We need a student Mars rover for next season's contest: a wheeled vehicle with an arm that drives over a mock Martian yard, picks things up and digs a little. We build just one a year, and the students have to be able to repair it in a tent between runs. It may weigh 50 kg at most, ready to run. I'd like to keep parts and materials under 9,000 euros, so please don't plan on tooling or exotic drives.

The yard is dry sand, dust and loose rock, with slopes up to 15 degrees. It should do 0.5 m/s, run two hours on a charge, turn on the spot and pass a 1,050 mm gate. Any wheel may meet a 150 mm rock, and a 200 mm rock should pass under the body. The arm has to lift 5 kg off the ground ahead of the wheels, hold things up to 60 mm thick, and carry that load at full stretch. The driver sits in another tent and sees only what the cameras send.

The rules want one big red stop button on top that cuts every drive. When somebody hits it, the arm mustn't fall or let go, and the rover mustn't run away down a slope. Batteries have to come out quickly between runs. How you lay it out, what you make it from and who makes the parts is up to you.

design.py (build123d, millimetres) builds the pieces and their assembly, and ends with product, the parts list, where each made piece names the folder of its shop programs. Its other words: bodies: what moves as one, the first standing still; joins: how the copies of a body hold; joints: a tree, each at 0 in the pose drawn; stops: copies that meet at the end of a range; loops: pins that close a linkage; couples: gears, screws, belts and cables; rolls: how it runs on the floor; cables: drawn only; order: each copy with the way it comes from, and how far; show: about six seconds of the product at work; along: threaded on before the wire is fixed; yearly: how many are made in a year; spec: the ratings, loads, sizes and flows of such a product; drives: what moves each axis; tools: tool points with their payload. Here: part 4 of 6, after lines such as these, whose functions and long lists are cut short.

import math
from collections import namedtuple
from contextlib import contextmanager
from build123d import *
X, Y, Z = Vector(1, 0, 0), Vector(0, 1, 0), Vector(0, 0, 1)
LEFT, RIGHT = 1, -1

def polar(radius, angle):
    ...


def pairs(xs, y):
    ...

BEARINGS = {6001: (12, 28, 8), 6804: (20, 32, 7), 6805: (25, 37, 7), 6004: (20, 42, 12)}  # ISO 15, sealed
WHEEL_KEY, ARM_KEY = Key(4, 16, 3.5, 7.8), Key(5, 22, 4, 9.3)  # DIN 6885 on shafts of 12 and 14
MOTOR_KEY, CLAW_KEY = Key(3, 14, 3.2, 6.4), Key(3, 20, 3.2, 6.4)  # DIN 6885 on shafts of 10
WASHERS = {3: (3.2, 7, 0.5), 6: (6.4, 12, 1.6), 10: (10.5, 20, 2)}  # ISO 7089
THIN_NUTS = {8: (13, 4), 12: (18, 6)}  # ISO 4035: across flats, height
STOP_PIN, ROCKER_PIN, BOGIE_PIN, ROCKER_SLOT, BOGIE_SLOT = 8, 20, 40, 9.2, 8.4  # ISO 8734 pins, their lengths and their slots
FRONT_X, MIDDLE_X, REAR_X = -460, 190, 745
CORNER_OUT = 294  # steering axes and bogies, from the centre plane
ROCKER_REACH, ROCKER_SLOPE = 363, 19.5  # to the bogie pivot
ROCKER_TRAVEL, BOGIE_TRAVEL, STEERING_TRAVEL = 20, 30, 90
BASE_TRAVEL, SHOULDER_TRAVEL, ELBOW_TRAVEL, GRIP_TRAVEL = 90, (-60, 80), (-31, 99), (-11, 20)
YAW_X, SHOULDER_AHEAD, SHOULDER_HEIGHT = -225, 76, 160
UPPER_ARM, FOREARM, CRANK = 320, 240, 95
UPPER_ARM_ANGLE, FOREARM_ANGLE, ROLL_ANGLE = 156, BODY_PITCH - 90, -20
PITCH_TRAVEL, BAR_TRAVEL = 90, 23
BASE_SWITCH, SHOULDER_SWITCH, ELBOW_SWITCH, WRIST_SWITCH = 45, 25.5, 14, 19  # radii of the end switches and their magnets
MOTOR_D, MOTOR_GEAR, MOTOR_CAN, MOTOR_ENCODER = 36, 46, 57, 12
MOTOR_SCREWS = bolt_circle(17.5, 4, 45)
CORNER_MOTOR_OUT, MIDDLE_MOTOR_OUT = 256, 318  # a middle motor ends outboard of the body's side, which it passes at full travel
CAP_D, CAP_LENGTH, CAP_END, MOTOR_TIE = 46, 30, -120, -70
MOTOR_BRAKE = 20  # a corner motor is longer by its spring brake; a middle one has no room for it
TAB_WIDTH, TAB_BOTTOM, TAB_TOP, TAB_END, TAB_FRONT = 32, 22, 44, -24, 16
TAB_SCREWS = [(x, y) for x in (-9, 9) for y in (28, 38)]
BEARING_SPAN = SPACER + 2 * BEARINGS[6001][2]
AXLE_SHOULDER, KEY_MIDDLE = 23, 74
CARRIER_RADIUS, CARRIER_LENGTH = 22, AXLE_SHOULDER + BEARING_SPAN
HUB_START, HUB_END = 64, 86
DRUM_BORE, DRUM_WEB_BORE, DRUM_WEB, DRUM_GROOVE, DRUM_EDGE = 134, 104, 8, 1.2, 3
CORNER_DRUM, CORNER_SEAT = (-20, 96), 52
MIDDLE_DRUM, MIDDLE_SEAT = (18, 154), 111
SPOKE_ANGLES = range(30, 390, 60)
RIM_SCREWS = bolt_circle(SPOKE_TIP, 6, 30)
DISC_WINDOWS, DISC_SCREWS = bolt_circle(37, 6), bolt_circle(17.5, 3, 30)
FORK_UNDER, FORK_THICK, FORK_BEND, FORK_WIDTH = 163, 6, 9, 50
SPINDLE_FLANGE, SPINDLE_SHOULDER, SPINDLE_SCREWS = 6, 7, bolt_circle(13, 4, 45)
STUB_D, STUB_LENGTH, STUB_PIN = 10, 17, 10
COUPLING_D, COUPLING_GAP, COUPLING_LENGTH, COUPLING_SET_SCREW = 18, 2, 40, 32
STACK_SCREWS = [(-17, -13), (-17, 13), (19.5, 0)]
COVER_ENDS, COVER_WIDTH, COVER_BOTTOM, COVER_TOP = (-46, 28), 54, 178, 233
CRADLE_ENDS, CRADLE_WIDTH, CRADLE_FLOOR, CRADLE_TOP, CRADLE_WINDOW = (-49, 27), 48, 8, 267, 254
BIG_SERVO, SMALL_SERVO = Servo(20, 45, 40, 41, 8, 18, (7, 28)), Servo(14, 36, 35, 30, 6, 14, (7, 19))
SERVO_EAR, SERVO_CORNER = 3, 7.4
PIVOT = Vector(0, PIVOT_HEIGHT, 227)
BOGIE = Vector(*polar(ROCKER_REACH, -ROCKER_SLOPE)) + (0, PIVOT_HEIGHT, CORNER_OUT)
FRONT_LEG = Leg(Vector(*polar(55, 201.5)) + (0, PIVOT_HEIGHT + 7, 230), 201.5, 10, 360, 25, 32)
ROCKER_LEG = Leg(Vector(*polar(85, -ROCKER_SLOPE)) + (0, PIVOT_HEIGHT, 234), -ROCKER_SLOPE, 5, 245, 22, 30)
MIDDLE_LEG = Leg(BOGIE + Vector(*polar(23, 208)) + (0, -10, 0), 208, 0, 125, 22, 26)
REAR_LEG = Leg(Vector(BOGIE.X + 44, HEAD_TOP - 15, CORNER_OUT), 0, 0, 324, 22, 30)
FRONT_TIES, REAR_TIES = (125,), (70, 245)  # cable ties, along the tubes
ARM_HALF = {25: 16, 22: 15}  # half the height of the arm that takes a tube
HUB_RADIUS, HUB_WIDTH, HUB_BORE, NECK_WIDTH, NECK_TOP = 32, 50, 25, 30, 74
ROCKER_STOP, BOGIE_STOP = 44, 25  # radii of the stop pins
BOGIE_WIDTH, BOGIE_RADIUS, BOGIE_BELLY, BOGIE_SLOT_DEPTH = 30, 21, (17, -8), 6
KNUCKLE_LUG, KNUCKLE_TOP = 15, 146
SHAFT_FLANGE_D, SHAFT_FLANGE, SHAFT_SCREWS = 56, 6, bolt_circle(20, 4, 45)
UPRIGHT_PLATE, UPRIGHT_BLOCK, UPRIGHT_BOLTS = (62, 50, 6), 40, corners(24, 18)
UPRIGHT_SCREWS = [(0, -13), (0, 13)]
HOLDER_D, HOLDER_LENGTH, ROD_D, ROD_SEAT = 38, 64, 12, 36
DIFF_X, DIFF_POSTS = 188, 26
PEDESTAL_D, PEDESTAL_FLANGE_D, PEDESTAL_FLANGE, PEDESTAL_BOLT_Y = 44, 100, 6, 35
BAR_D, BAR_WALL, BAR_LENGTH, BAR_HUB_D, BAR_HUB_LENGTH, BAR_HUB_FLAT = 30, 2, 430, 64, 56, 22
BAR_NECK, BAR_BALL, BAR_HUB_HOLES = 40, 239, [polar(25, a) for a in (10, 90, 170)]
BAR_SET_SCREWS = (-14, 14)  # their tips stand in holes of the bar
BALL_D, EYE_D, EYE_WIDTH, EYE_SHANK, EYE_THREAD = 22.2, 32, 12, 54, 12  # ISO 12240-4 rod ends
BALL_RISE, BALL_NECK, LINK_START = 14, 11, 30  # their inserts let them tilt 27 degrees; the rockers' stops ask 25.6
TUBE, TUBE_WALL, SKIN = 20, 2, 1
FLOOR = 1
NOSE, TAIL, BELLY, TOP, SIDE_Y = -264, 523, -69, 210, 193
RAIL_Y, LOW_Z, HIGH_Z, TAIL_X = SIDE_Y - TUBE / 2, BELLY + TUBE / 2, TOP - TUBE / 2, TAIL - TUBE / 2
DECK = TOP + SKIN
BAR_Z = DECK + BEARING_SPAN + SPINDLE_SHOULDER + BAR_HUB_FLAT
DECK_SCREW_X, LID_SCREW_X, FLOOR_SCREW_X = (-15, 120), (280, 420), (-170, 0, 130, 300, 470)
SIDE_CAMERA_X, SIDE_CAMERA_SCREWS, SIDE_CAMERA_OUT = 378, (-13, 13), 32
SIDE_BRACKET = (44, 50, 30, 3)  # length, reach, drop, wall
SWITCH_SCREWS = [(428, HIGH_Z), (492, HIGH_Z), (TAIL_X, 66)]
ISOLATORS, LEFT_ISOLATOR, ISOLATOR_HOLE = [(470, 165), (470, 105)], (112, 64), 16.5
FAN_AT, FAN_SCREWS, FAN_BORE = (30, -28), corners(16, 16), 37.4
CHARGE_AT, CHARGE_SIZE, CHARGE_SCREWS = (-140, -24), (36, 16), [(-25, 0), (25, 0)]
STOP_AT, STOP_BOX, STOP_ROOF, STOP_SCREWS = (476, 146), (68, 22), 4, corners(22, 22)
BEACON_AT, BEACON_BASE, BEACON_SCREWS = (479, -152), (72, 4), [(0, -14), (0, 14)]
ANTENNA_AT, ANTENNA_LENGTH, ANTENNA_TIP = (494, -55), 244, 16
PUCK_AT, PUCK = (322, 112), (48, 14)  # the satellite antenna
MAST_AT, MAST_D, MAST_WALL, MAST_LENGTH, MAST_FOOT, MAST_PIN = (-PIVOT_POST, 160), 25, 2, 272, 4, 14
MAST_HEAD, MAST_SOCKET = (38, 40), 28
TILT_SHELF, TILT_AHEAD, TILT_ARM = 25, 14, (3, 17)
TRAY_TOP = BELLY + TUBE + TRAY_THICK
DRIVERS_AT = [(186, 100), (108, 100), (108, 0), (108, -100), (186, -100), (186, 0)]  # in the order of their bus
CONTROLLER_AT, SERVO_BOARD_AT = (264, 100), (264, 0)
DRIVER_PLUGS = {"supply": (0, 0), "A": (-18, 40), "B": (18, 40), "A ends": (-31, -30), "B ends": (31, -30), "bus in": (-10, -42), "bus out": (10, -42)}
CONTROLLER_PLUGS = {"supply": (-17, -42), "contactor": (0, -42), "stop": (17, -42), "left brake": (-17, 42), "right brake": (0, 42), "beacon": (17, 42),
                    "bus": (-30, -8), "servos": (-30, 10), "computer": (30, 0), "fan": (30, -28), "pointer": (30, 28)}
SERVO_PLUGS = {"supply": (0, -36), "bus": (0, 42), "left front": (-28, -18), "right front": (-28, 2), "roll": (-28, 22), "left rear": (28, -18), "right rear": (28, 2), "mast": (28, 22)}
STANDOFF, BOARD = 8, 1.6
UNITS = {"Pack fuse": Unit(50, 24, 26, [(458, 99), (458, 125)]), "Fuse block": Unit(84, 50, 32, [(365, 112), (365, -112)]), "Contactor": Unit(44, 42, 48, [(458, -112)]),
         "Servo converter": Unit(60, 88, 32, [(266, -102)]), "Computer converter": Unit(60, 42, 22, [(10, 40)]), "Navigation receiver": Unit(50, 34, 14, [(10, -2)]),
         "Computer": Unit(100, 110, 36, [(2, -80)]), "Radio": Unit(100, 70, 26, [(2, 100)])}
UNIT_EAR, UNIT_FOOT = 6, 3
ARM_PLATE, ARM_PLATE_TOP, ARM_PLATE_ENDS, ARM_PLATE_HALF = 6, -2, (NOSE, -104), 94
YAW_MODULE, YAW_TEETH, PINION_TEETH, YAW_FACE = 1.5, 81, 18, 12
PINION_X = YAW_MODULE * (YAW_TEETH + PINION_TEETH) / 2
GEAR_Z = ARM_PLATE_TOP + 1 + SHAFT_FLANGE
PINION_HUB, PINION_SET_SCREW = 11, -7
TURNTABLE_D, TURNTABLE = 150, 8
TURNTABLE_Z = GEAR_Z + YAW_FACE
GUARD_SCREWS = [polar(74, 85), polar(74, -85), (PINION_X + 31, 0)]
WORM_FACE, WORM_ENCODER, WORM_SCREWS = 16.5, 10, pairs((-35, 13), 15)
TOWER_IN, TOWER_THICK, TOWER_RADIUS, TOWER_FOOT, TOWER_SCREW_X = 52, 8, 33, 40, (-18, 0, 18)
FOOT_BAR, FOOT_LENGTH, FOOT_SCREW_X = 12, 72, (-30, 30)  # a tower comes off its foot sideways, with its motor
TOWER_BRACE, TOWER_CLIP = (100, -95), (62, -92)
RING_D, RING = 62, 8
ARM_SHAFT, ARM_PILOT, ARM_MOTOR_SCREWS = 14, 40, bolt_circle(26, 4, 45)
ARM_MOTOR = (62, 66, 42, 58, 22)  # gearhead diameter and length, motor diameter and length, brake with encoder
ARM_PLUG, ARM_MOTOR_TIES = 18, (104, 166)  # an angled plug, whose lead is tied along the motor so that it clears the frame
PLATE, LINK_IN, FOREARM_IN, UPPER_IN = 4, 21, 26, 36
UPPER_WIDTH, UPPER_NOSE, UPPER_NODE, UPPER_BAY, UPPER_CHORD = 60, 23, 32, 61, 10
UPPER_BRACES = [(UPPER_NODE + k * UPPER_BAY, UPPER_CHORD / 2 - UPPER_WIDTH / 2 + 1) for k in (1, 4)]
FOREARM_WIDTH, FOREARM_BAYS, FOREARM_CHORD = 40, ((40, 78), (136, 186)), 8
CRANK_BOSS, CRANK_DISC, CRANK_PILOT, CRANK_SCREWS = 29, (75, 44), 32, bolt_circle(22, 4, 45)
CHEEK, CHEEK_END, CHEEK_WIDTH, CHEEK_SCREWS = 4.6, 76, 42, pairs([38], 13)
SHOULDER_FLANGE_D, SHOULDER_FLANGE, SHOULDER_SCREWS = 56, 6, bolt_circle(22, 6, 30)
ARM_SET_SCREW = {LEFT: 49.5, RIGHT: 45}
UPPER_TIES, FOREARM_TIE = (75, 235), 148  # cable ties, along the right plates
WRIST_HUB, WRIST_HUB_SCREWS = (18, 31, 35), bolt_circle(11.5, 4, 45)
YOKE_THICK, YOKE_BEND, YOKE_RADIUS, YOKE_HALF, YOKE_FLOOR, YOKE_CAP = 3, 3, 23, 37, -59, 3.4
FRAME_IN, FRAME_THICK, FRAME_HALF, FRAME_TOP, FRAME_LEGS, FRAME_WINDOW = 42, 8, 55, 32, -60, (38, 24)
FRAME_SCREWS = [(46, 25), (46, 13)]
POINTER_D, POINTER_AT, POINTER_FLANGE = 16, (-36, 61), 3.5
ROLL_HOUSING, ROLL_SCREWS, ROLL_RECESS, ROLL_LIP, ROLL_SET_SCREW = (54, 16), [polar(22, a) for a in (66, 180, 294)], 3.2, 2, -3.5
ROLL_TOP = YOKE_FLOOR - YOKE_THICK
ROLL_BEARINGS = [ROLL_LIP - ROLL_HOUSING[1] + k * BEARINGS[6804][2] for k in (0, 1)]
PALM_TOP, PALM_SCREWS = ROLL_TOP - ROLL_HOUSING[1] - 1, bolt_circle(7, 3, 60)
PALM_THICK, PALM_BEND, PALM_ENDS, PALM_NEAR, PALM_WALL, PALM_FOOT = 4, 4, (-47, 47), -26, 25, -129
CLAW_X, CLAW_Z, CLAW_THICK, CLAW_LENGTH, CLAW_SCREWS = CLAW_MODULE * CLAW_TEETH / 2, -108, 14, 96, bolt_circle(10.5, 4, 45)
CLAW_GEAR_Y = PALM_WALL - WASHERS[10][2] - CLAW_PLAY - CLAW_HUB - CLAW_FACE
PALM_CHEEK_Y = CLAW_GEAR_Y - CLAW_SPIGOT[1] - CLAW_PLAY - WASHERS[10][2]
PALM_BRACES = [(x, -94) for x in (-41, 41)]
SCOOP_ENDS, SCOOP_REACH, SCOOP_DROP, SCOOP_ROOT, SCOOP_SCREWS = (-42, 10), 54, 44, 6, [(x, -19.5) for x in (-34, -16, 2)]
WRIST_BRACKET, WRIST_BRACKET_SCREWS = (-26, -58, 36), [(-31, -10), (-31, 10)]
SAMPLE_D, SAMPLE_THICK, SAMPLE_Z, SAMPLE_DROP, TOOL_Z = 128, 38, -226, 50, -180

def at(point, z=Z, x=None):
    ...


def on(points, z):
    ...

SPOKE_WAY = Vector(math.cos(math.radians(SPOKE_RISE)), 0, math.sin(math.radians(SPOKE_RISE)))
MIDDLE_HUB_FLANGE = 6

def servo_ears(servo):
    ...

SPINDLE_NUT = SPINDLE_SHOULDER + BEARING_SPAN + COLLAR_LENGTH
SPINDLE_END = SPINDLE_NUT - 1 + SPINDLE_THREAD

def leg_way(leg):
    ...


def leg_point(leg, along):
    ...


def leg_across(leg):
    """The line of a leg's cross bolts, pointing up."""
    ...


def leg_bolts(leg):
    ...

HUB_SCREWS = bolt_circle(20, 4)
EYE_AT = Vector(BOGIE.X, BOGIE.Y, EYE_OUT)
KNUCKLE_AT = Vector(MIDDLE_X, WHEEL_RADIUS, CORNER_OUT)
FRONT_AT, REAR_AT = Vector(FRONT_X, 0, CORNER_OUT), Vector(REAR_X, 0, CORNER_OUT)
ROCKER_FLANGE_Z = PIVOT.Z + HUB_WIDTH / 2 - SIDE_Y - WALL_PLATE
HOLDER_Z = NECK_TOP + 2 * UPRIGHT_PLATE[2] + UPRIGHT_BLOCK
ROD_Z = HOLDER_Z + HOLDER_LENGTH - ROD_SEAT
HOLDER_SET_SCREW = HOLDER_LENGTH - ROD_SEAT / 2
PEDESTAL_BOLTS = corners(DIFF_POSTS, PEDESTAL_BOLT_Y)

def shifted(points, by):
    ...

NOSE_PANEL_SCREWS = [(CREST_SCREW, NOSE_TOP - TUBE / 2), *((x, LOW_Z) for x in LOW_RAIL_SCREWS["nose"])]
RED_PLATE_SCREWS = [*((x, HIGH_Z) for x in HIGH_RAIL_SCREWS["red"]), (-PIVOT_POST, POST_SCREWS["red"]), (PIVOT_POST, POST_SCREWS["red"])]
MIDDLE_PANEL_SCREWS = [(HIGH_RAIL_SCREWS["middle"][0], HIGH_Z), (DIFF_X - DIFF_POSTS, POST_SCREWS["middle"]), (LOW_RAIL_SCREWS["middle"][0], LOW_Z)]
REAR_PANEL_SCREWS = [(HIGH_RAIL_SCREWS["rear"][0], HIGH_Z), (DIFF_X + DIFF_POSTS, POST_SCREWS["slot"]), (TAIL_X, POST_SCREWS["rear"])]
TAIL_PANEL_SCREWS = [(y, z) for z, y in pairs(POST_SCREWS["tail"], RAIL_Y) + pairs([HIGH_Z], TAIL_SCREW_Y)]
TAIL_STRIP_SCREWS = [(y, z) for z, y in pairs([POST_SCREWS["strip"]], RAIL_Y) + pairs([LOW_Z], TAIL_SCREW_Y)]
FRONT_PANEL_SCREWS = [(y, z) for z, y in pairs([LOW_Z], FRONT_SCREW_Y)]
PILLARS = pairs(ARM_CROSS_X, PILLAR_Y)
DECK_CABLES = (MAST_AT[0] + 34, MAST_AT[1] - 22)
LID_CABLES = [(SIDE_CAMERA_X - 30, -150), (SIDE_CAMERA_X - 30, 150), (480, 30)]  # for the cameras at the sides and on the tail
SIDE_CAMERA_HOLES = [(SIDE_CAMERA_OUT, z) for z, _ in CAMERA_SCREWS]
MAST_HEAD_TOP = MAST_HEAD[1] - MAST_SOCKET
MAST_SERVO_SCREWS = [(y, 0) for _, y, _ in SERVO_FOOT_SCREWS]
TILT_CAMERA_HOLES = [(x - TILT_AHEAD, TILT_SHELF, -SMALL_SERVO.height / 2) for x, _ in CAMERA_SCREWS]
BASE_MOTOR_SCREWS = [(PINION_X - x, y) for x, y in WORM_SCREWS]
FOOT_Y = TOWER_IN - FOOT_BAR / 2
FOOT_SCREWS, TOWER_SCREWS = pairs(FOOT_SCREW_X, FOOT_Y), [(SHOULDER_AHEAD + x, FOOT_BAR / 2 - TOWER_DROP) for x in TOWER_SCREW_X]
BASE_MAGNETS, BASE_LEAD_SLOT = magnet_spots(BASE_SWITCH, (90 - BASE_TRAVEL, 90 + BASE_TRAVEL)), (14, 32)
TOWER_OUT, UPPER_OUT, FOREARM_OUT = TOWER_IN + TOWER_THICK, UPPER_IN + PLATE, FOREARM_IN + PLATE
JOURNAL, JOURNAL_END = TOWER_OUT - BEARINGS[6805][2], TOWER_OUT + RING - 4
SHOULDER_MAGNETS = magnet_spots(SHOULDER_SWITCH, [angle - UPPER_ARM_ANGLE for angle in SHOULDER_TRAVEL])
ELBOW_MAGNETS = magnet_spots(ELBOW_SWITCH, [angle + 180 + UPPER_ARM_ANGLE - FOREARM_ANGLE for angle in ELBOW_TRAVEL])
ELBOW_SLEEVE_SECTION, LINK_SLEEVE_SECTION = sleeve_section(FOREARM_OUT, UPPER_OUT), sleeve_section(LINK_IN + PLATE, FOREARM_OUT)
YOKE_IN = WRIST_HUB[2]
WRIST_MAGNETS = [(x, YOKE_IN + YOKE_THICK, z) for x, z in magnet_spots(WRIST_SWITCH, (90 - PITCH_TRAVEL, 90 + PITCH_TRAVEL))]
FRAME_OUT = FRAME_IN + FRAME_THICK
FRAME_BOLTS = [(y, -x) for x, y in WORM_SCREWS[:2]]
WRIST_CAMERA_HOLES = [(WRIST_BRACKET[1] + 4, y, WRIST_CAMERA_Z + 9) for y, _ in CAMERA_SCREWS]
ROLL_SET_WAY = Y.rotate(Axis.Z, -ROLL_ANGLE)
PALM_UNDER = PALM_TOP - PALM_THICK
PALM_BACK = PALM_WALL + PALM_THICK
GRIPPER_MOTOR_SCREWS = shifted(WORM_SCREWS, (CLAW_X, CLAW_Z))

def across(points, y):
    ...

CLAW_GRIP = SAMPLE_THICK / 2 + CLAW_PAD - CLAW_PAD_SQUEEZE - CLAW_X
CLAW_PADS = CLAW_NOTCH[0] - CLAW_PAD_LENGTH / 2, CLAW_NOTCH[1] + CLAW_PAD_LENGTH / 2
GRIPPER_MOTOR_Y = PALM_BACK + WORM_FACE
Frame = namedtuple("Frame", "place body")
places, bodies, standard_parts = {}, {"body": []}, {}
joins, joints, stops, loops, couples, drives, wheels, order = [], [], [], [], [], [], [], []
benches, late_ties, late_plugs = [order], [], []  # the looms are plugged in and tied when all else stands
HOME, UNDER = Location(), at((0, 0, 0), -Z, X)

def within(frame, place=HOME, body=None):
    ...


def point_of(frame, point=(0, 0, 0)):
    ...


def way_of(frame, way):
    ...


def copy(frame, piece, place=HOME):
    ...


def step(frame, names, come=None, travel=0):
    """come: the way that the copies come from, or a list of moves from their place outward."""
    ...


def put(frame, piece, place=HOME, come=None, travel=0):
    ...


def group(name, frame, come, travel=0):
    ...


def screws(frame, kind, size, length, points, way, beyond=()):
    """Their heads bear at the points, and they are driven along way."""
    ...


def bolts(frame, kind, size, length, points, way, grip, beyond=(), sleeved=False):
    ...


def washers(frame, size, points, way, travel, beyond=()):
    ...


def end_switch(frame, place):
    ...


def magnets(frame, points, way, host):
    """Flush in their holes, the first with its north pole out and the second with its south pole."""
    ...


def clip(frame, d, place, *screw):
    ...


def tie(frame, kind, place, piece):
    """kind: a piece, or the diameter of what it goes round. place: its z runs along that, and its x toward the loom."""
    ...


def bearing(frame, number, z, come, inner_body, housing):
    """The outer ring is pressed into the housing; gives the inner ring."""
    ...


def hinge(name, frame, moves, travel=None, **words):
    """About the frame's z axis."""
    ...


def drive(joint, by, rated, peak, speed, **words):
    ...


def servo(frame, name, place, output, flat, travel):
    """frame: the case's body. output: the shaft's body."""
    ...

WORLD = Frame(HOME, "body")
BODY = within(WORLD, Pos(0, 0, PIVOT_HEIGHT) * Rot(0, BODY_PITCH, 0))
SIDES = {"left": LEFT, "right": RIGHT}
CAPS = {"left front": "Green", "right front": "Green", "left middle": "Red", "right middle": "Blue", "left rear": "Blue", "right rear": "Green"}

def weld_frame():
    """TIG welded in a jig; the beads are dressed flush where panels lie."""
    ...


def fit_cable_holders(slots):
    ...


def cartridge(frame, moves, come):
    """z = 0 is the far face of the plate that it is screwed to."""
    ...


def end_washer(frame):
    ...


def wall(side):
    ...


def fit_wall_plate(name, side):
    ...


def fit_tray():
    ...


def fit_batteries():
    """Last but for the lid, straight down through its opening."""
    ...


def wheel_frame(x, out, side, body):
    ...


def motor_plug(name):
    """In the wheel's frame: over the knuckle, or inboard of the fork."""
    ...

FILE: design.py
def fit_wheel_drive(name, frame):
    wheel = within(frame, body=f"{name} wheel")
    kind, brake = ("Wheel", 0) if "middle" in name else ("Braked wheel", MOTOR_BRAKE)
    with group(f"{name} drive", frame, -Y, 60):
        gearbox, motor, shaft = step(frame, [copy(frame, f"{kind} gearbox"), copy(frame, f"{kind} motor"), copy(wheel, f"{kind} motor shaft")])
        joins.append([put(frame, f"{CAPS[name]} motor cap", Pos(0, 0, CAP_END - brake), -Z, 40), motor, "glue"])
        put(wheel, "Axle", HOME, Z, 30)
        with group(f"{name} carrier", frame, Z, 100):
            carrier = put(frame, "Motor carrier")
            bearing(frame, 6001, AXLE_SHOULDER, -Z, wheel.body, carrier)
            put(wheel, "Bearing spacer", Pos(0, 0, AXLE_SHOULDER + BEARINGS[6001][2]), Z, 40)
            bearing(frame, 6001, CARRIER_LENGTH - BEARINGS[6001][2], Z, wheel.body, carrier)
        screws(frame, "Cap", 4, 65, on(MOTOR_SCREWS, CARRIER_LENGTH), -Z)
        put(wheel, "Hub spacer", Pos(0, 0, CARRIER_LENGTH), Z, 50)
        put(wheel, "Key", at((WHEEL_KEY.seat, 0, KEY_MIDDLE), X, Z), X, 10)
    late_ties.append((frame, MOTOR_D, at((0, 0, MOTOR_TIE), Z, Y), motor))
    late_plugs.append(within(frame, motor_plug(name)))
    hinge(wheel.body, frame, wheel.body)
    joints[-1]["axis"] = [0, -1, 0]
    drive(wheel.body, (gearbox, shaft), 5, 10, 360, **({"brake": True} if brake else {}))  # 10 N m lifts a laden front wheel's 125 N up a face


def fit_wheel(name, frame):
    wheel = within(frame, body=f"{name} wheel")
    with group(wheel.body, wheel, Z, 150):
        if "middle" in name:
            put(wheel, "Wheel disc", Pos(0, 0, MIDDLE_SEAT))
            put(wheel, "Middle hub", HOME, -Z, 20)
            screws(wheel, "Cap", 4, 10, on(DISC_SCREWS, MIDDLE_SEAT - MIDDLE_HUB_FLANGE), Z)
            drum, seat_z, length = put(wheel, "Middle drum", HOME, -Z, 120), MIDDLE_SEAT, 12
        else:
            hub = put(wheel, "Spoke hub")
            joins.extend([put(wheel, "Spoke", Rot(0, 0, a), SPOKE_WAY.rotate(Axis.Z, a), 20), hub, "weld"] for a in SPOKE_ANGLES)
            drum, seat_z, length = put(wheel, "Corner drum", HOME, -Z, 60), CORNER_SEAT, 16
        screws(wheel, "Cap", 4, length, on(RIM_SCREWS, seat_z - DRUM_WEB), Z)
    put(wheel, "Axle washer", Pos(0, 0, HUB_END), Z, 60)
    screws(wheel, "Cap", 5, 12, [(0, 0, HUB_END + 1)], -Z)
    wheels.append([wheel.body, drum])


def spindle_bearings(frame, moves, housing):
    """frame: that of the spindle, on the body that holds the bearings."""
    bearing(frame, 6001, SPINDLE_SHOULDER, -Z, moves, housing)
    put(within(frame, body=moves), "Bearing spacer", Pos(0, 0, SPINDLE_SHOULDER + BEARINGS[6001][2]), Z, 50)
    bearing(frame, 6001, SPINDLE_SHOULDER + BEARING_SPAN - BEARINGS[6001][2], Z, moves, housing)


def fit_spindle(frame, piece):
    put(frame, piece, HOME, Z, 10)
    screws(frame, "Countersunk", 4, 12, on(SPINDLE_SCREWS, SPINDLE_FLANGE), -Z)


def lock_spindle(frame, travel):
    put(frame, "Spindle collar", Pos(0, 0, SPINDLE_SHOULDER + BEARING_SPAN), Z, travel)
    put(frame, "Spindle nut", Pos(0, 0, SPINDLE_NUT), Z, travel)

def fit_corner(name, side, x, head, head_place, body):
    toward, steer = X * -math.copysign(1, x), f"{name} steering"
    stack = Frame(at((x, -side * CORNER_OUT, 0), Z, toward), body)
    fork = Frame(at((x, -side * CORNER_OUT, FORK_UNDER), Z, Y * side), steer)
    spindle, motor = within(fork, Pos(0, 0, FORK_THICK)), wheel_frame(x, CORNER_MOTOR_OUT, side, steer)
    housing = put(within(WORLD, body=body), head, head_place)
    spindle_bearings(within(spindle, body=body), steer, housing)
    with group(f"{name} fork", fork, -Z, 80):
        put(fork, "Fork")
        fit_spindle(spindle, "Spindle")
        fit_wheel_drive(name, motor)
        screws(motor, "Cap", 4, 16, on(TAB_SCREWS, TAB_END - FORK_THICK), Z)
    lock_spindle(spindle, 35)
    coupling = put(spindle, "Coupling", Pos(0, 0, SPINDLE_END + COUPLING_GAP), Z, 25)
    joins.append([put(spindle, "Spring pin", at((0, COUPLING_D / 2, SPINDLE_END + STUB_PIN), Y, Z), Y, 25), coupling, "press"])
    put(stack, "Steering cover", HOME, Z, 100)
    put(stack, "Yellow servo cradle" if name == "right front" else "Servo cradle", HOME, Z, 50)
    screws(stack, "Cap", 4, 30, on(STACK_SCREWS, COVER_TOP + CRADLE_FLOOR), -Z)
    by = servo(stack, "Steering servo", at((0, 0, CRADLE_TOP), -Z, -X), steer, X * math.copysign(1, x) * side, 30)
    screws(stack, "Tapping", 2.9, 9.5, [(-u, v, CRADLE_TOP + SERVO_EAR) for u, v in servo_ears(BIG_SERVO)], -Z)
    screws(spindle, "Set", 5, 6, [(0, COUPLING_D / 2, SPINDLE_END + COUPLING_GAP + COUPLING_SET_SCREW)], -Y)
    hinge(steer, stack, steer, STEERING_TRAVEL)
    drive(steer, by, 3, 10, 60)
    return housing


def sided(point, side):
    return Vector(point.X, point.Y, side * point.Z)


def leg_joint(frame, leg, side, end, tube, holder):
    across = leg_across(leg)
    joins.append([tube, holder, "glue"])
    bolts(frame, "Button", 5, 40, [sided(leg_point(leg, leg_bolts(leg)[end]) + across * ARM_HALF[leg.d], side)], -across, 2 * ARM_HALF[leg.d])


def fit_tube(frame, name, leg, side, holder):
    tube = put(frame, name, at(sided(leg.start, side), sided(leg_way(leg), side), leg_across(leg)), sided(leg_way(leg), side), leg.grip + 10)
    leg_joint(frame, leg, side, 0, tube, holder)
    return tube


def fit_leg(name, side, wall_plate):
    profile, hand = Location(Plane.XZ), name.capitalize()
    rocker, bogie = Frame(profile, f"{name} rocker"), Frame(profile, f"{name} bogie")
    spot, outboard, onto = lambda p: Pos(sided(p, side)), Z * side, lambda leg: sided(leg_way(leg), side)
    pivot = within(bogie, at(sided(BOGIE - Z * BOGIE_WIDTH / 2, side), -outboard, X))
    hub = within(rocker, at(sided(PIVOT, side), outboard, X))
    upright = within(BODY, Pos(0, -side * PIVOT.Z, 0), rocker.body)
    with group(f"{name} leg", rocker, outboard, 80):
        block_copy = put(rocker, f"{hand} rocker hub", spot(PIVOT))
        pin = put(hub, "Rocker stop pin", Pos(*polar(ROCKER_STOP, -side * ROCKER_SLOPE), -HUB_WIDTH / 2 - 8), -Z, ROCKER_PIN)
        joins.append([pin, block_copy, "press"])
        put(hub, "Rocker shaft", Pos(0, 0, HUB_WIDTH / 2 - ROCKER_FLANGE_Z), Z, 110)
        screws(hub, "Countersunk", 5, 16, on(HUB_SCREWS, HUB_WIDTH / 2 + SHAFT_FLANGE), -Z)
        fit_upright(name, upright)
        front_tube = fit_tube(rocker, "Front tube", FRONT_LEG, side, block_copy)
        with group(f"{name} front corner", rocker, onto(FRONT_LEG), 50):
            head = fit_corner(f"{name} front", side, FRONT_X, f"{hand} front head", profile * spot(FRONT_AT), rocker.body)
        leg_joint(rocker, FRONT_LEG, side, 1, front_tube, head)
        rocker_tube = fit_tube(rocker, "Rocker tube", ROCKER_LEG, side, block_copy)
        with group(f"{name} eye", rocker, onto(ROCKER_LEG), 50):
            eye = put(rocker, f"{hand} rocker eye", spot(EYE_AT))
            spindle_bearings(within(pivot, body=rocker.body), bogie.body, eye)
            bogie_pin = put(rocker, "Bogie stop pin", at(sided(BOGIE + (*polar(BOGIE_STOP, -ROCKER_SLOPE), BOGIE_SLOT_DEPTH - 1 - BOGIE_WIDTH / 2), side), -outboard), outboard, BOGIE_PIN)
            joins.append([bogie_pin, eye, "press"])
        leg_joint(rocker, ROCKER_LEG, side, 1, rocker_tube, eye)
        middle = wheel_frame(MIDDLE_X, MIDDLE_MOTOR_OUT, side, bogie.body)
        with group(bogie.body, bogie, outboard, 90):
            bogie_block = put(bogie, f"{hand} bogie block", spot(BOGIE))
            fit_spindle(pivot, "Pivot spindle")
            middle_tube = fit_tube(bogie, "Middle tube", MIDDLE_LEG, side, bogie_block)
            knuckle = put(bogie, f"{hand} knuckle", spot(KNUCKLE_AT), onto(MIDDLE_LEG), 40)
            leg_joint(bogie, MIDDLE_LEG, side, 1, middle_tube, knuckle)
            fit_wheel_drive(f"{name} middle", middle)
            screws(middle, "Cap", 4, 25, on(TAB_SCREWS, TAB_END - KNUCKLE_LUG), Z)
            rear_tube = fit_tube(bogie, "Rear tube", REAR_LEG, side, bogie_block)
            with group(f"{name} rear corner", bogie, onto(REAR_LEG), 50):
                head = fit_corner(f"{name} rear", side, REAR_X, "Rear head", profile * spot(REAR_AT), bogie.body)
            leg_joint(bogie, REAR_LEG, side, 1, rear_tube, head)
        lock_spindle(pivot, 20)
        fit_wheel(f"{name} middle", middle)
        for end, x in (("front", FRONT_X), ("rear", REAR_X)):
            fit_wheel(f"{name} {end}", wheel_frame(x, CORNER_MOTOR_OUT, side, None))
    end_washer(within(wall(side), body=rocker.body))
    for frame, leg, tube, alongs in ((rocker, FRONT_LEG, front_tube, FRONT_TIES), (bogie, REAR_LEG, rear_tube, REAR_TIES)):
        late_ties.extend((frame, leg.d, at(sided(leg_point(leg, along), side), onto(leg), leg_across(leg)), tube) for along in alongs)
    for moving, on_body, centre, travel, between in ((rocker, "body", PIVOT, ROCKER_TRAVEL, [pin, wall_plate]), (bogie, rocker.body, BOGIE, BOGIE_TRAVEL, [bogie_pin, bogie_block])):
        hinge(moving.body, Frame(profile * spot(centre), on_body), moving.body, travel, holds_by="load")  # the ground under the wheels sets it
        stops.extend({"joint": moving.body, "at": way * travel, "between": between} for way in (-1, 1))


# ---------------------------------------------------------------- differential
def fit_upright(name, frame):
    thick = UPRIGHT_PLATE[2]
    put(frame, "Upright plate", Pos(0, 0, NECK_TOP), Z, 10)
    screws(frame, "Countersunk", 5, 16, on(UPRIGHT_SCREWS, NECK_TOP + thick), -Z)
    put(frame, "Upright block", Pos(0, 0, NECK_TOP + thick), Z, 10)
    with group(f"{name} rod holder", frame, Z, 10):
        put(frame, "Rod holder", Pos(0, 0, HOLDER_Z))
        put(frame, "Upright plate", Pos(0, 0, HOLDER_Z) * UNDER, -Z, 10)
        screws(frame, "Countersunk", 5, 16, on(UPRIGHT_SCREWS, HOLDER_Z - thick), Z)
    bolts(frame, "Cap", 4, 60, on(UPRIGHT_BOLTS, HOLDER_Z), -Z, HOLDER_Z - NECK_TOP)
    put(frame, "Upright rod", Pos(0, 0, ROD_Z), Z, ROD_SEAT + 10)
    screws(frame, "Set", 6, 12, [(ROD_D / 2 + 12, 0, HOLDER_Z + HOLDER_SET_SCREW)], -X)


def fit_link(name, side, bar):
    link, outboard = within(BODY, Pos(0, -side * PIVOT.Z, BAR_Z), f"{name} link"), Y * -side
    far = X * DIFF_X + outboard * (BAR_BALL - PIVOT.Z)
    way = far.normalized()
    ends = [(f"{name} rocker", Vector(), Z, Z, way), (bar.body, far, outboard, way.cross(Z) * side, -way)]  # body, centre, screw's axis, eye's axis, shank
    with group(link.body, link, Z, 40):
        put(link, "Differential link", at((0, 0, 0), way))
        for body, centre, stud, axis, shank in ends:
            with group(f"{link.body} end on {body}", link, -shank, 35):
                step(link, [copy(within(link, body=body), "Rod end ball", at(centre, stud)), copy(link, "Rod end eye", at(centre, axis, shank))])
                put(link, "Jam nut", at(centre + shank * (LINK_START - THIN_NUTS[EYE_THREAD][1]), shank), shank, 40)
    for body, centre, stud, *_ in ends:
        screws(within(link, body=body), "Button", 8, 40, [centre + stud * BALL_RISE], -stud)
    joints.append({"name": link.body, "type": "ball", "on": ends[0][0], "moves": link.body, "at": point_of(link), "axis": way_of(link, way), "range": [-25, 25], "holds_by": "load"})
    loops.append({"between": [link.body, bar.body], "type": "ball", "at": point_of(link, far), "axis": way_of(link, Y)})


def fit_differential():
    deck, bar = within(BODY, Pos(DIFF_X, 0, DECK)), within(BODY, Pos(DIFF_X, 0, BAR_Z), "differential")
    spindle = within(bar, Pos(0, 0, -BAR_HUB_FLAT) * UNDER)
    with group("differential", bar, Z, 40):
        hub = put(bar, "Bar hub", Location(Plane.XZ))
        fit_spindle(spindle, "Pivot spindle")
        tube = put(bar, "Differential bar", at((0, -BAR_LENGTH / 2, 0), Y, Z), -Y, 280)
        joins.append([tube, hub, "glue"])
        screws(bar, "Set", 6, 20, [(0, y, BAR_HUB_D / 2) for y in BAR_SET_SCREWS], -Z)
        joins.extend([put(bar, "Bar plug", at(way * BAR_LENGTH / 2, way), way, 30), tube, "glue"] for way in (-Y, Y))
        with group("pedestal", deck, -Z, 60):
            spindle_bearings(within(spindle, body="body"), bar.body, put(deck, "Pedestal"))
        lock_spindle(spindle, 20)
    bolts(deck, "Button", 6, 40, on(PEDESTAL_BOLTS, PEDESTAL_FLANGE), -Z, PEDESTAL_FLANGE + SKIN + TUBE, [X * 140, Z * 120], sleeved=True)
    for name, side in SIDES.items():
        fit_link(name, side, bar)
    hinge(bar.body, within(bar, body="body"), bar.body, BAR_TRAVEL, holds_by="load")


# ---------------------------------------------------------------- arm
BASE = within(BODY, Pos(YAW_X, 0, 0))
TURRET = within(BASE, body="turret")
SHOULDER = within(TURRET, Pos(-SHOULDER_AHEAD, 0, SHOULDER_HEIGHT) * Location(Plane.XZ))
UPPER = within(SHOULDER, Rot(0, 0, UPPER_ARM_ANGLE), "upper arm")
CRANKED = within(SHOULDER, Rot(0, 0, FOREARM_ANGLE), "crank")
LINK = within(CRANKED, Pos(CRANK, 0, 0) * Rot(0, 0, UPPER_ARM_ANGLE - FOREARM_ANGLE), "parallel link")
FORE = within(UPPER, Pos(UPPER_ARM, 0, 0) * Rot(0, 0, FOREARM_ANGLE - UPPER_ARM_ANGLE), "forearm")
PITCH_AXIS = within(FORE, Pos(FOREARM, 0, 0))
WRIST = Frame(Pos(PITCH_AXIS.place.position), "wrist")
GRIPPER = within(WRIST, Rot(0, 0, ROLL_ANGLE), "gripper")


def outward(frame, way, z=0):
    """A place on the left (1) or right (-1) of the arm, its z axis pointing away from the centre plane."""
    return within(frame, at((0, 0, way * z), Z * way, X))


def plate_place(way, inner):
    return Pos(0, 0, inner if way > 0 else -inner - PLATE)


def bushed_plate(frame, piece, way, inner, bushes, switch=None, spots=()):
    """bushes: (bore, x, whether the flange lies outside). The right plate takes the end switch, and magnets at the spots."""
    with group(f"{piece} {len(places.get(piece, ())) + 1} with bushes", frame, Z * way, 40):
        plate = put(frame, piece, plate_place(way, inner))
        if switch and way == RIGHT:
            end_switch(frame, switch)
            magnets(frame, on(spots, -inner - PLATE), Z, plate)
        for bore, x, outside in bushes:
            face, come = (inner + PLATE, Z * way) if outside else (inner, Z * -way)
            joins.append([put(frame, f"Bush {bore}", at((x, 0, way * face), come), come, 10), plate, "press"])
    return plate


UPPER_TIE_D, FOREARM_TIE_D = 11, 9
UPPER_TIE_PLACES = [at((x, (UPPER_CHORD - UPPER_WIDTH) / 2, -UPPER_IN - PLATE / 2), X, -Y) for x in UPPER_TIES]
FOREARM_TIE_PLACE = at((FOREARM_TIE, (FOREARM_CHORD - FOREARM_WIDTH) / 2, -FOREARM_IN - PLATE / 2), X, -Y)
SWITCH_PLACES = {"base": at((0, BASE_SWITCH, ARM_PLATE_TOP), Z, -Y), "shoulder": Pos(SHOULDER_SWITCH, 0, -TOWER_IN),
                 "elbow": at((UPPER_ARM - ELBOW_SWITCH, 0, -UPPER_IN), Z, -X), "wrist": at((FOREARM - WRIST_SWITCH, 0, -FOREARM_OUT), -Z, X)}


def tower_clip(way):
    return at((*TOWER_CLIP, way * TOWER_OUT), Z * way, Y)


def fit_pivot(frame, piece, section, x, way, length):
    side = outward(within(frame, Pos(x, 0, 0)), way)
    put(side, piece, HOME, Z, 30)
    screws(side, "Countersunk", 5, length, [(0, 0, section[0][-1][1])], -Z)


def fit_forearm():
    wrist_axis = within(PITCH_AXIS, body=WRIST.body)
    by = step(PITCH_AXIS, [copy(PITCH_AXIS, "Wrist motor"), copy(wrist_axis, "Wrist motor shaft")])
    for way in (1, -1):
        side = outward(PITCH_AXIS, way)
        put(side, "Wrist pad", Pos(0, 0, WORM_FACE), Z, 30)
        plate = bushed_plate(FORE, "Forearm plate", way, FOREARM_IN, [(10, CRANK, True), (18, FOREARM, True)], SWITCH_PLACES["wrist"], ELBOW_MAGNETS)
        screws(side, "Button", 4, 20, on(WORM_SCREWS[2:], FOREARM_OUT), -Z)
        put(within(side, body=WRIST.body), "Wrist hub", HOME, Z, 30)
    late_ties.append((FORE, FOREARM_TIE_D, FOREARM_TIE_PLACE, plate))
    hinge("wrist pitch", PITCH_AXIS, WRIST.body, PITCH_TRAVEL)
    drive("wrist pitch", by, 12, 18, 30, brake=True)  # it has no brake: its worm locks itself


def fit_wrist():
    housing, hub = within(WRIST, Pos(0, 0, ROLL_TOP)), within(GRIPPER, Pos(0, 0, ROLL_TOP))
    with group("wrist", WRIST, -Z, 80):
        magnets(WRIST, WRIST_MAGNETS, -Y, put(WRIST, "Yoke"))
        by = servo(WRIST, "Roll servo", at((0, 0, YOKE_FLOOR), -Z, X), GRIPPER.body, Y, 100)
        screws(WRIST, "Cap", 3, 6, on(servo_ears(SMALL_SERVO), YOKE_FLOOR + SERVO_EAR), -Z)
        with group("wrist camera", WRIST, -X, 40):
            put(WRIST, "Wrist camera bracket")
            put(WRIST, "Wrist camera", at((WRIST_BRACKET[1], 0, WRIST_CAMERA_HOLES[0][2]), -X, -Z), -X, 10)
            screws(WRIST, "Button", 3, 8, WRIST_CAMERA_HOLES, -X)
        screws(WRIST, "Tapping", 2.9, 9.5, on(WRIST_BRACKET_SCREWS, ROLL_TOP), Z)
        put(hub, "Roll hub", HOME, -Z, 20)
        screws(hub, "Set", 4, 6, [ROLL_SET_WAY * 8 + Z * ROLL_SET_SCREW], -ROLL_SET_WAY)
        with group("roll housing", housing, -Z, 30):
            case = put(housing, "Roll housing")
            for z in ROLL_BEARINGS:
                bearing(housing, 6804, z, Z, GRIPPER.body, case)
        screws(housing, "Cap", 3, 16, on(ROLL_SCREWS, ROLL_RECESS - ROLL_HOUSING[1]), Z)
        put(GRIPPER, "Roll spacer", Pos(0, 0, PALM_TOP), -Z, 10)
        fit_gripper()
    for way in (1, -1):
        side = within(WRIST, at((0, 0, 0), Y * -way, X * way))
        put(side, "Yoke cap", Pos(0, 0, YOKE_IN + YOKE_THICK), Z, 10)
        screws(side, "Button", 3, 10, on(WRIST_HUB_SCREWS, YOKE_IN + YOKE_THICK + YOKE_CAP), -Z)
        put(within(side, body=FORE.body), "Wrist frame", HOME, Z, 30)
        screws(within(side, body=FORE.body), "Button", 4, 40, on(FRAME_BOLTS, FRAME_OUT), -Z)
    fixed = within(WRIST, body=FORE.body)
    holder = put(fixed, "Pointer holder", HOME, Y, 20)
    screws(fixed, "Tapping", 2.9, 9.5, [(-x, FRAME_OUT + POINTER_FLANGE, z) for x, z in FRAME_SCREWS], -Y)
    joins.append([put(fixed, "Pointer", Pos(*POINTER_AT, FRAME_TOP), Z, 40), holder, "glue"])
    hinge("wrist roll", WRIST, GRIPPER.body, 180)
    drive("wrist roll", by, 1, 3, 60)


def fit_gripper():
    put(GRIPPER, "Palm", HOME, -Z, 10)
    screws(GRIPPER, "Cap", 3, 10, on(PALM_SCREWS, PALM_UNDER), Z)
    middle, axles = (PALM_WALL + PALM_CHEEK_Y) / 2, [(way * CLAW_X, CLAW_Z) for way in (1, -1)]
    step(GRIPPER, [copy(GRIPPER, piece, at(p, Y)) for piece, spots in (("Claw pin", axles[1:]), ("Palm brace", PALM_BRACES)) for p in across(spots, middle)], -Y, 10)
    screws(GRIPPER, "Countersunk", 5, 16, across(axles[1:], PALM_BACK), -Y)
    screws(GRIPPER, "Countersunk", 4, 12, across(PALM_BRACES, PALM_BACK), -Y)
    motor, driven = at((CLAW_X, GRIPPER_MOTOR_Y, CLAW_Z), -Y, X), within(GRIPPER, body="driven claw")
    by = step(GRIPPER, [copy(GRIPPER, "Gripper motor", motor), copy(driven, "Gripper motor shaft", motor)], Y, 60)
    screws(GRIPPER, "Button", 4, 12, across(GRIPPER_MOTOR_SCREWS, PALM_WALL), Y)
    washers(GRIPPER, 10, across(axles, PALM_WALL), -Y, 50)
    put(driven, "Claw key", at((CLAW_X + CLAW_KEY.seat, CLAW_GEAR_Y, CLAW_Z), X, Y), X, 8)
    gears = []
    for way, body in ((1, "driven claw"), (-1, "idle claw")):
        axis = within(GRIPPER, at((way * CLAW_X, CLAW_GEAR_Y, CLAW_Z), Y, X), body)
        claw = within(axis, at((0, 0, -CLAW_THICK / 2), Z * -way, X * way))
        with group(body, axis, -Z, 45):
            gears.append(put(axis, "Claw gear"))
            finger = put(claw, "Claw", HOME, Z * way, 25)
            screws(axis, "Button", 3, 20, on(CLAW_SCREWS, -CLAW_THICK), Z)
            joins.extend([put(claw, "Claw pad", at((CLAW_GRIP, y, 0), -X, Y), -X, 10), finger, "glue"] for y in CLAW_PADS)
        hinge("grip" if way > 0 else body, within(axis, UNDER, GRIPPER.body), body, GRIP_TRAVEL if way > 0 else (-GRIP_TRAVEL[1], -GRIP_TRAVEL[0]),
              after={"sample": SAMPLE_DROP})
    washers(GRIPPER, 10, across(axles, PALM_CHEEK_Y + WASHERS[10][2]), -Y, 15)
    cheek = within(GRIPPER, at((0, PALM_CHEEK_Y, 0), -Y, X))
    with group("palm cheek", cheek, Z, 15):
        plate = put(cheek, "Palm cheek")
        joins.append([put(cheek, "Bush 10", Pos(*axles[0], PLATE), Z, 10), plate, "press"])
    screws(cheek, "Countersunk", 5, 16, on(axles[1:], PLATE), -Z)
    screws(cheek, "Button", 4, 12, on(PALM_BRACES, PLATE), -Z)
    put(GRIPPER, "Scoop", HOME, -Y, 30)
    screws(GRIPPER, "Button", 3, 10, on(SCOOP_SCREWS, PALM_UNDER - SCOOP_ROOT), Z)
    couples.append({"follows": "idle claw", "drive": "grip", "ratio": -1, "between": gears[::-1]})
    # 80 N on each claw at the rated torque and 120 N at the driver's limit; the squeeze stays when the current is cut
    drive("grip", by, 12, 18, 30, brake=True)  # it has no brake: its worm locks itself


def fit_linkage():
    put(CRANKED, "Crank shaft", UNDER)
    for way in (1, -1):
        bushed_plate(outward(CRANKED, way), "Crank plate", 1, FOREARM_IN, [(10, CRANK, True)])
        screws(outward(CRANKED, way), "Countersunk", 4, 12, on(CRANK_SCREWS, FOREARM_OUT), -Z)
        put(outward(CRANKED, way), "Crank cheek", Pos(0, 0, FOREARM_OUT), Z, 40)
        screws(outward(CRANKED, way), "Countersunk", 3, 8, on(CHEEK_SCREWS, FOREARM_OUT + CHEEK), -Z)
    with group("parallel link", LINK, X, 80):
        put(LINK, "Link plate", plate_place(-1, LINK_IN))
        step(LINK, [copy(LINK, "Link brace", Pos(x, 0, 0)) for x in (0, UPPER_ARM)], Z, 10)
        put(LINK, "Link plate", plate_place(1, LINK_IN), Z, 10)
    for way in (1, -1):
        fit_pivot(LINK, "Link sleeve", LINK_SLEEVE_SECTION, 0, way, 25)
    with group("forearm", LINK, X, 80):
        fit_forearm()
        put(FORE, "Elbow brace", HOME, -X, 40)
    for way in (1, -1):
        fit_pivot(LINK, "Link sleeve", LINK_SLEEVE_SECTION, UPPER_ARM, way, 25)
    for way in (1, -1):
        plate = bushed_plate(UPPER, "Upper arm plate", way, UPPER_IN, [(28, 0, False), (10, UPPER_ARM, True)], SWITCH_PLACES["elbow"], SHOULDER_MAGNETS)
        fit_pivot(FORE, "Elbow sleeve", ELBOW_SLEEVE_SECTION, 0, way, 30)
    late_ties.extend((UPPER, UPPER_TIE_D, place, plate) for place in UPPER_TIE_PLACES)
    step(UPPER, [copy(UPPER, "Upper brace", Pos(*p)) for p in UPPER_BRACES], -Y, 30)
    for way in (1, -1):
        screws(UPPER, "Button", 4, 12, on(UPPER_BRACES, way * UPPER_OUT), Z * -way)
    put(UPPER, "Shoulder hub", HOME, Z, 10)
    screws(UPPER, "Countersunk", 4, 10, on(SHOULDER_SCREWS, UPPER_OUT + SHOULDER_FLANGE), -Z)


def fit_tower(way, driven, colour):
    side, face = outward(SHOULDER, way), Pos(0, 0, TOWER_OUT + RING) * UNDER
    with group(f"{driven.body} tower", side, Z, 40):
        put(SHOULDER, "Tower", Pos(0, 0, TOWER_IN if way > 0 else -TOWER_OUT))
        with group(f"{colour} ring", side, Z, 20):
            bearing(side, 6805, JOURNAL, -Z, driven.body, put(side, f"{colour} motor ring", Pos(0, 0, TOWER_OUT)))
        gearhead, motor, shaft = step(side, [copy(side, "Arm gearhead", face), copy(side, "Arm motor", face), copy(outward(driven, way), "Arm motor shaft", face)], Z, 40)
        screws(side, "Cap", 5, 25, on(ARM_MOTOR_SCREWS, TOWER_IN), Z)
        clip(SHOULDER, 7, tower_clip(way), "Button", 4, 10)
        if way == RIGHT:
            end_switch(SHOULDER, SWITCH_PLACES["shoulder"])
    screws(outward(driven, way), "Set", 4, 6, [(-ARM_SHAFT / 2 - 6, 0, ARM_SET_SCREW[way])], X)
    late_ties.extend((side, d, Pos(0, 0, z), piece) for d, z, piece in zip(ARM_MOTOR[:4:2], ARM_MOTOR_TIES, (gearhead, motor)))
    return gearhead, shaft


def fit_arm():
    top, pinion = within(BASE, Pos(0, 0, ARM_PLATE_TOP)), within(BASE, Pos(PINION_X, 0, GEAR_Z), "base pinion")
    phase, motor_z = Rot(0, 0, 180 / PINION_TEETH), ARM_PLATE_TOP - ARM_PLATE - WORM_FACE - GEAR_Z
    step(BODY, [copy(BODY, "Pillar", Pos(*p, BELLY + TUBE)) for p in PILLARS], Z, 20)
    with group("arm plate", top, Z, 70):
        put(top, "Arm plate", Pos(0, 0, -ARM_PLATE))
        cartridge(top, TURRET.body, -Z)
        with group("base motor", top, -Z, 40):
            by = step(pinion, [copy(within(pinion, body="body"), "Base motor", Pos(0, 0, motor_z) * Rot(0, 0, 180)), copy(pinion, "Base motor shaft", Pos(0, 0, motor_z) * phase)])
            small = put(pinion, "Base pinion", phase, Z, 20)
            screws(within(pinion, phase), "Set", 5, 6, [(9, 0, PINION_SET_SCREW)], -X)
        screws(top, "Button", 4, 12, on(BASE_MOTOR_SCREWS, 0), -Z)
        end_switch(BASE, SWITCH_PLACES["base"])
        put(top, "Gear guard", HOME, Z, 30)
        screws(top, "Button", 3, 8, on(GUARD_SCREWS, UNIT_FOOT), -Z)
    bolts(BODY, "Cap", 6, 80, on(PILLARS, ARM_PLATE_TOP), -Z, ARM_PLATE_TOP - BELLY, sleeved=True)
    with group("arm", TURRET, Z, 90):
        fit_linkage()
        shoulder, elbow = fit_tower(1, UPPER, "White"), fit_tower(-1, CRANKED, "Red")
        put(SHOULDER, "Tower brace", Pos(*TOWER_BRACE), X, 60)
        for way in (1, -1):
            screws(SHOULDER, "Button", 5, 20, [(*TOWER_BRACE, way * TOWER_OUT)], Z * -way)
        with group("turntable", TURRET, -Z, 25):
            put(TURRET, "Turntable", Pos(0, 0, TURNTABLE_Z))
            step(TURRET, [copy(TURRET, "Tower foot", at((0, y, TURNTABLE_Z + TURNTABLE + FOOT_BAR / 2), X, Z)) for y in (-FOOT_Y, FOOT_Y)], Z, 10)
            screws(TURRET, "Countersunk", 5, 20, on(FOOT_SCREWS, TURNTABLE_Z), Z)
        for way in (1, -1):
            screws(SHOULDER, "Button", 5, 20, on(TOWER_SCREWS, way * TOWER_OUT), Z * -way)
        with group("base gear", TURRET, -Z, 10):
            large = put(TURRET, "Base gear", Pos(0, 0, GEAR_Z))
            magnets(TURRET, on(BASE_MAGNETS, GEAR_Z), Z, large)
        put(TURRET, "Base shaft", Pos(0, 0, ARM_PLATE_TOP), -Z, 30)
        screws(TURRET, "Countersunk", 5, 25, on(SHAFT_SCREWS, ARM_PLATE_TOP + 1), Z)
    end_washer(within(top, body=TURRET.body))
    fit_wrist()
    hinge("base", BASE, TURRET.body, BASE_TRAVEL)
    hinge(pinion.body, within(pinion, body="body"), pinion.body)
    couples.append({"follows": pinion.body, "drive": "base", "ratio": -YAW_TEETH / PINION_TEETH, "between": [small, large]})
    drive("base", by, 14, 21, 13, brake=True)  # the peak is at the driver's 2.1 A; it has no brake: its worm locks itself
    hinge("shoulder", within(SHOULDER, UNDER), UPPER.body, SHOULDER_TRAVEL)
    hinge("elbow", within(FORE, UNDER, UPPER.body), FORE.body, ELBOW_TRAVEL)
    hinge(CRANKED.body, within(SHOULDER, UNDER), CRANKED.body)
    hinge(LINK.body, within(LINK, UNDER, CRANKED.body), LINK.body)
    loops.append({"between": [LINK.body, FORE.body], "at": point_of(FORE, X * CRANK), "axis": way_of(FORE, Z)})
    drive("shoulder", shoulder, 50, 75, 15, brake=True)
    drive("elbow", elbow, 50, 75, 15, **{"brake": True, "with": "shoulder"})  # this motor stands at the shoulder and turns the crank, which sets the forearm's slope


# ---------------------------------------------------------------- covers and what stands on them
def fit_side_panels(name, side):
    outboard = Z * side
    skin = within(BODY, Pos(0, -side * SIDE_Y, 0) * Location(Plane.XZ))
    layer = lambda k: Pos(0, 0, side * SKIN * (k + 0.5) - SKIN / 2)
    face = lambda points, k=1: on(points, side * SKIN * k)
    hand = name.capitalize()
    for piece, points in (("Nose panel", NOSE_PANEL_SCREWS), (f"{hand} middle panel", MIDDLE_PANEL_SCREWS), (f"{hand} rear panel", REAR_PANEL_SCREWS)):
        put(skin, piece, layer(0), outboard, 10)
        screws(skin, "Tapping", 4.2, 9.5, face(points), -outboard)
    for piece, points in [("Red plate", RED_PLATE_SCREWS)] + [("Switch plate", SWITCH_SCREWS)] * (side == RIGHT):
        put(skin, piece, layer(1), outboard, 10)
        screws(skin, "Tapping", 4.2, 9.5, face(points, 2), -outboard)
    for spot, layers in [(p, 2) for p in ISOLATORS[::-1]] if side == RIGHT else [(LEFT_ISOLATOR, 1)]:
        switch = within(skin, at((*spot, 0), outboard, X * side))
        put(switch, "Isolator", HOME, [Z * -40, X * (side * (440 - spot[0])), Y * 220])
        put(switch, "Isolator nut", Pos(0, 0, layers * SKIN), Z, 20)
        put(switch, "Isolator key", HOME, Z, 20)
    fit_edge_camera(at((SIDE_CAMERA_X, -side * (SIDE_Y + SKIN), DECK), X * side, Y * -side))


def fit_edge_camera(place):
    """place: its x points away from the body, and its y down."""
    bracket = within(BODY, place)
    put(bracket, "Camera bracket", HOME, X, 10)
    screws(bracket, "Tapping", 4.2, 13, [(SIDE_BRACKET[3], DECK - HIGH_Z, z) for z in SIDE_CAMERA_SCREWS], -X)
    put(bracket, "Camera", at((SIDE_CAMERA_OUT, 0, 0), -Y, X), -Y, 10)
    screws(bracket, "Button", 3, 8, [(x, SIDE_BRACKET[3], z) for x, z in SIDE_CAMERA_HOLES], -Y)


def fit_end_panels():
    tail, nose = within(BODY, Pos(TAIL, 0, 0) * Location(Plane.YZ)), within(BODY, Pos(NOSE - SKIN, 0, 0) * Location(Plane.YZ))
    with group("tail strip", tail, Z, 30):
        put(tail, "Tail strip")
        put(tail, "Fan", Pos(*FAN_AT, -10), -Z, 10)
        bolts(tail, "Button", 3, 16, on(shifted(FAN_SCREWS, FAN_AT), SKIN), -Z, SKIN + 10)
        put(tail, "Charge socket", Pos(*CHARGE_AT, SKIN), Z, 30)
        bolts(tail, "Button", 3, 10, on(shifted(CHARGE_SCREWS, CHARGE_AT), SKIN + 3), -Z, SKIN + 3)
    put(tail, "Tail panel", HOME, Z, 10)
    screws(tail, "Tapping", 4.2, 9.5, on(TAIL_STRIP_SCREWS + TAIL_PANEL_SCREWS, SKIN), -Z)
    fit_edge_camera(at((TAIL + SKIN, 0, DECK), Y, X))
    put(nose, "Front panel", HOME, -Z, 10)
    screws(nose, "Tapping", 4.2, 9.5, on(FRONT_PANEL_SCREWS, 0), Z)

def fit_mast():
    foot = within(BODY, Pos(*MAST_AT, DECK))
    head = within(foot, Pos(0, 0, MAST_FOOT + MAST_LENGTH))
    tilt = within(head, at((0, -SMALL_SERVO.height / 2, MAST_HEAD_TOP + SMALL_SERVO.far), -Y, X))
    camera = within(tilt, body="mast camera")
    with group("mast", foot, Z, 10):
        plug = put(foot, "Mast foot")
        joins.append([put(foot, "Mast", Pos(0, 0, MAST_FOOT), Z, 50), plug, "glue"])
        with group("mast head", head, Z, 40):
            put(head, "Mast head")
            by = step(tilt, [copy(tilt, "Mast servo", Rot(0, 0, -90)), copy(camera, "Mast servo shaft")], Y, 10)
            screws(head, "Button", 3, 16, on(MAST_SERVO_SCREWS, 0), Z)
        bolts(head, "Button", 4, 45, [(MAST_HEAD[0] / 2, 0, -MAST_PIN)], -X, MAST_HEAD[0])
    put(foot, "Crush sleeve", Pos(0, 0, -SKIN - TUBE), [Z * -30, X * -40, Z * 140])
    screws(foot, "Cap", 6, 35, [(0, 0, -SKIN - TUBE)], Z, [X * -40, Z * 140])
    with group("mast camera", camera, Z, 70):
        put(camera, "Tilt bracket")
        put(camera, "Camera", at((-TILT_AHEAD, TILT_SHELF + 4, -SMALL_SERVO.height / 2), Y, -X), Y, 10)
        screws(camera, "Button", 3, 8, TILT_CAMERA_HOLES, Y)
    screws(camera, "Button", 3, 8, [(0, 0, TILT_ARM[1])], -Z)
    hinge("mast tilt", tilt, camera.body, 45)
    drive("mast tilt", by, 1, 3, 60)


def fit_lid():
    lid = within(BODY, Pos(0, 0, DECK))
    button, beacon = within(lid, Pos(*STOP_AT, STOP_BOX[1])), within(lid, Pos(*BEACON_AT, BEACON_BASE[1]))
    with group("lid", lid, Z, 40):
        put(lid, "Lid", Pos(0, 0, -SKIN))
        with group("stop button", lid, Z, 40):
            put(lid, "Stop box", Pos(*STOP_AT))
            step(button, [copy(button, "Stop button"), copy(button, "Stop button head")], Z, 20)
            put(button, "Stop button nut", HOME, -Z, 30)
            put(button, "Stop button contacts", HOME, -Z, 20)
        screws(lid, "Tapping", 2.9, 9.5, on(shifted(STOP_SCREWS, STOP_AT), -SKIN), Z)
        put(lid, "Beacon base", Pos(*BEACON_AT), Z, 10)
        step(beacon, [copy(beacon, "Beacon"), copy(beacon, "Beacon lens")], Z, 10)
        screws(lid, "Button", 4, 12, on(shifted(BEACON_SCREWS, BEACON_AT), -SKIN), Z)
        step(lid, [copy(lid, "Grommet", Pos(*p)) for p in LID_CABLES], Z, 10)
        for piece, spot in (("Antenna", ANTENNA_AT), ("Satellite antenna", PUCK_AT)):
            put(lid, piece, Pos(*spot), Z, 20)
            put(lid, "Thin nut", Pos(*spot, -SKIN - THIN_NUTS[8][1]), -Z, 20)
    screws(lid, "Button", 4, 12, on(pairs(LID_SCREW_X, RAIL_Y), 0), -Z)


def build():
    slots = weld_frame()
    walls = {name: fit_wall_plate(name, side) for name, side in SIDES.items()}
    fit_tray()
    fit_cable_holders(slots)
    fit_arm()
    put(BODY, "Floor", Pos(0, 0, BELLY - FLOOR), -Z, 20)
    screws(BODY, "Tapping", 4.2, 9.5, on(pairs(FLOOR_SCREW_X, RAIL_Y), BELLY - FLOOR), Z)
    for name, side in SIDES.items():  # while the deck is off; nothing on the tray stands as high as the rocker axis there
        fit_side_panels(name, side)
        fit_leg(name, side, walls[name])
    put(BODY, "Deck", Pos(0, 0, TOP), Z, 10)
    screws(BODY, "Tapping", 4.2, 9.5, on(pairs(DECK_SCREW_X, RAIL_Y), DECK), -Z)
    put(BODY, "Grommet", Pos(*DECK_CABLES, DECK), Z, 10)
    fit_mast()
    fit_differential()
    fit_end_panels()
    for frame in late_plugs:
        put(frame, "Motor plug", HOME, -Y, 20)
    for band in late_ties:
        tie(*band)
    fit_batteries()
    fit_lid()
    sample = within(GRIPPER, Pos(0, 0, SAMPLE_Z), "sample")
    put(sample, "Sample", at((0, 0, 0), X), -Z, 60)
    joints.append({"name": "sample", "type": "slide", "on": GRIPPER.body, "moves": "sample", "at": point_of(sample), "axis": [0, 0, -1], "range": [0, SAMPLE_DROP], "comes_out": True, "holds_by": ["Claw pad-1", "Sample-1"]})


build()


# ================================================================ wiring
# Pack rail, 22.2 V: two 6S 12 Ah packs in parallel, each through its 40 A fuse and its isolator to the main fuse block. From there:
#   contactor, 40 A; computer converter, 7.5 A (12 V, 8 A, on 1 mm2 cores to computer and radio); controller, 3 A, behind the key switch; charge socket, 15 A.
# Drive rail, 22.2 V: from the contactor to the drive fuse block. From there: six driver boards, 10 A each; servo converter, 25 A (14.8 V, 30 A).
# Supply cables, but for the packs' own red and black leads, are drawn as one with their returns, which meet on the fuse blocks' negative buses
# A driver has two DRV8874 bridges, each limited to its motor's peak torque: a wheel 4.3 A (2.3 A rated); base, shoulder, elbow, wrist and gripper 2.1 A (1.4 A).
# Driver 1: right rear wheel and elbow. Driver 2: right front and middle wheels. Driver 3: arm base and wrist pitch. Driver 4: left front and middle wheels.
#   Driver 5: left rear wheel and shoulder. Driver 6: gripper. A motor's loom carries its encoder's four cores to the same board, and at shoulder and elbow
#   the brake's two, which the controller switches. A corner wheel's loom has its brake's two as well, fed by the stop button's line on the board. All six are alike, so the wheels' and the gripper's end-switch sockets and the sixth's second bridge are spare.
# One bus runs from the controller through the six drivers: I2C, the pack rail for their logic (0.5 A), and the stop button's line for their relays and the wheel brakes.
#   So the encoders count on while the drives are cut, and the counts are stored at switch-off.
# Base, shoulder, elbow and wrist pitch each have a Hall switch on their driver, which tells the magnets at the two ends of the range apart: it stops
#   the axis there, and is its datum. The gripper takes its datum from shutting.
# Servo rail, 14.8 V: from the servo converter to the servo board, which adds the controller's serial bus and a fuse for each socket: four steering
#   servos, 7.5 A (6.3 A at stall, 1.5 mm2); wrist roll and mast tilt, 3 A (2 A at stall, 0.5 mm2). All six at stall take 29 A.
# The stop button's contact feeds the contactor's coil, the arm's two brakes and, over the bus, the four wheel brakes and the drivers' relays. Pressed, or with the power off, it cuts all drives,
#   the brakes fall in and the relays short every motor. The wheel brakes hold 20 N m, and a slope of 15 degrees asks 11.2. Worms hold base, wrist pitch and grip.
# Controller outputs: contactor, two brakes, beacon; fan, 0.5 A; pointer, 5 V, 0.25 A. Computer: five cameras, receiver and controller by USB, which also
#   feeds cameras and receiver; radio by Ethernet. Radio and receiver each have a coaxial lead to their antenna on the lid.
# The controller's leads can't be swapped: supply Micro-Fit 2, stop button XA 2, contactor XA 3, brakes PH 2, beacon PH 3, fan KK 2, pointer ZH 2,
#   servo bus XH 2, driver bus XH 5.
cables = []
PLUG_TOP = TRAY_TOP + STANDOFF + BOARD + 7
BLACK, RED, GREY, WHITE = "black rubber", "#b3221c rubber", "#a9a7b0 rubber", "white rubber"


def cable(d, finish, *runs):
    """runs: (frame, point, point, ...); the cable passes smoothly through all the points."""
    spots = [(frame.body, Vector(*point_of(frame, p))) for frame, *points in runs for p in points]
    legs = [(b - a).normalized() for (_, a), (_, b) in zip(spots, spots[1:])]
    ways = [(a + b).normalized() for a, b in zip(legs[:1] + legs, legs + legs[-1:])]
    cables.append({"d": d, "finish": finish, "through": [[body, [round(v, 1) for v in p], [round(v, 3) for v in way]] for (body, p), way in zip(spots, ways)]})


def lead(x, y, z, rise=22):
    """The first two points of a cable that leaves a terminal upward."""
    return [(x, y, z), (x, y, z + rise)]


def terminal(name, end, y=0, rise=22, number=1):
    unit = UNITS[name]
    return lead(*shifted([(end * (unit.length / 2 - 6), y)], unit.spots[number - 1])[0], TRAY_TOP + unit.height, rise)


def drive_fuse(end, y, rise=22):
    return terminal("Fuse block", end, y, rise, 2)


def on_board(spot, plug, rise):
    return lead(*shifted([plug], spot)[0], PLUG_TOP, rise - 5)


def on_driver(number, plug, rise=40):
    return on_board(DRIVERS_AT[number - 1], DRIVER_PLUGS[plug], rise)


def on_controller(plug, rise=40):
    return on_board(CONTROLLER_AT, CONTROLLER_PLUGS[plug], rise)


def on_servo_board(plug, rise=40):
    return on_board(SERVO_BOARD_AT, SERVO_PLUGS[plug], rise)
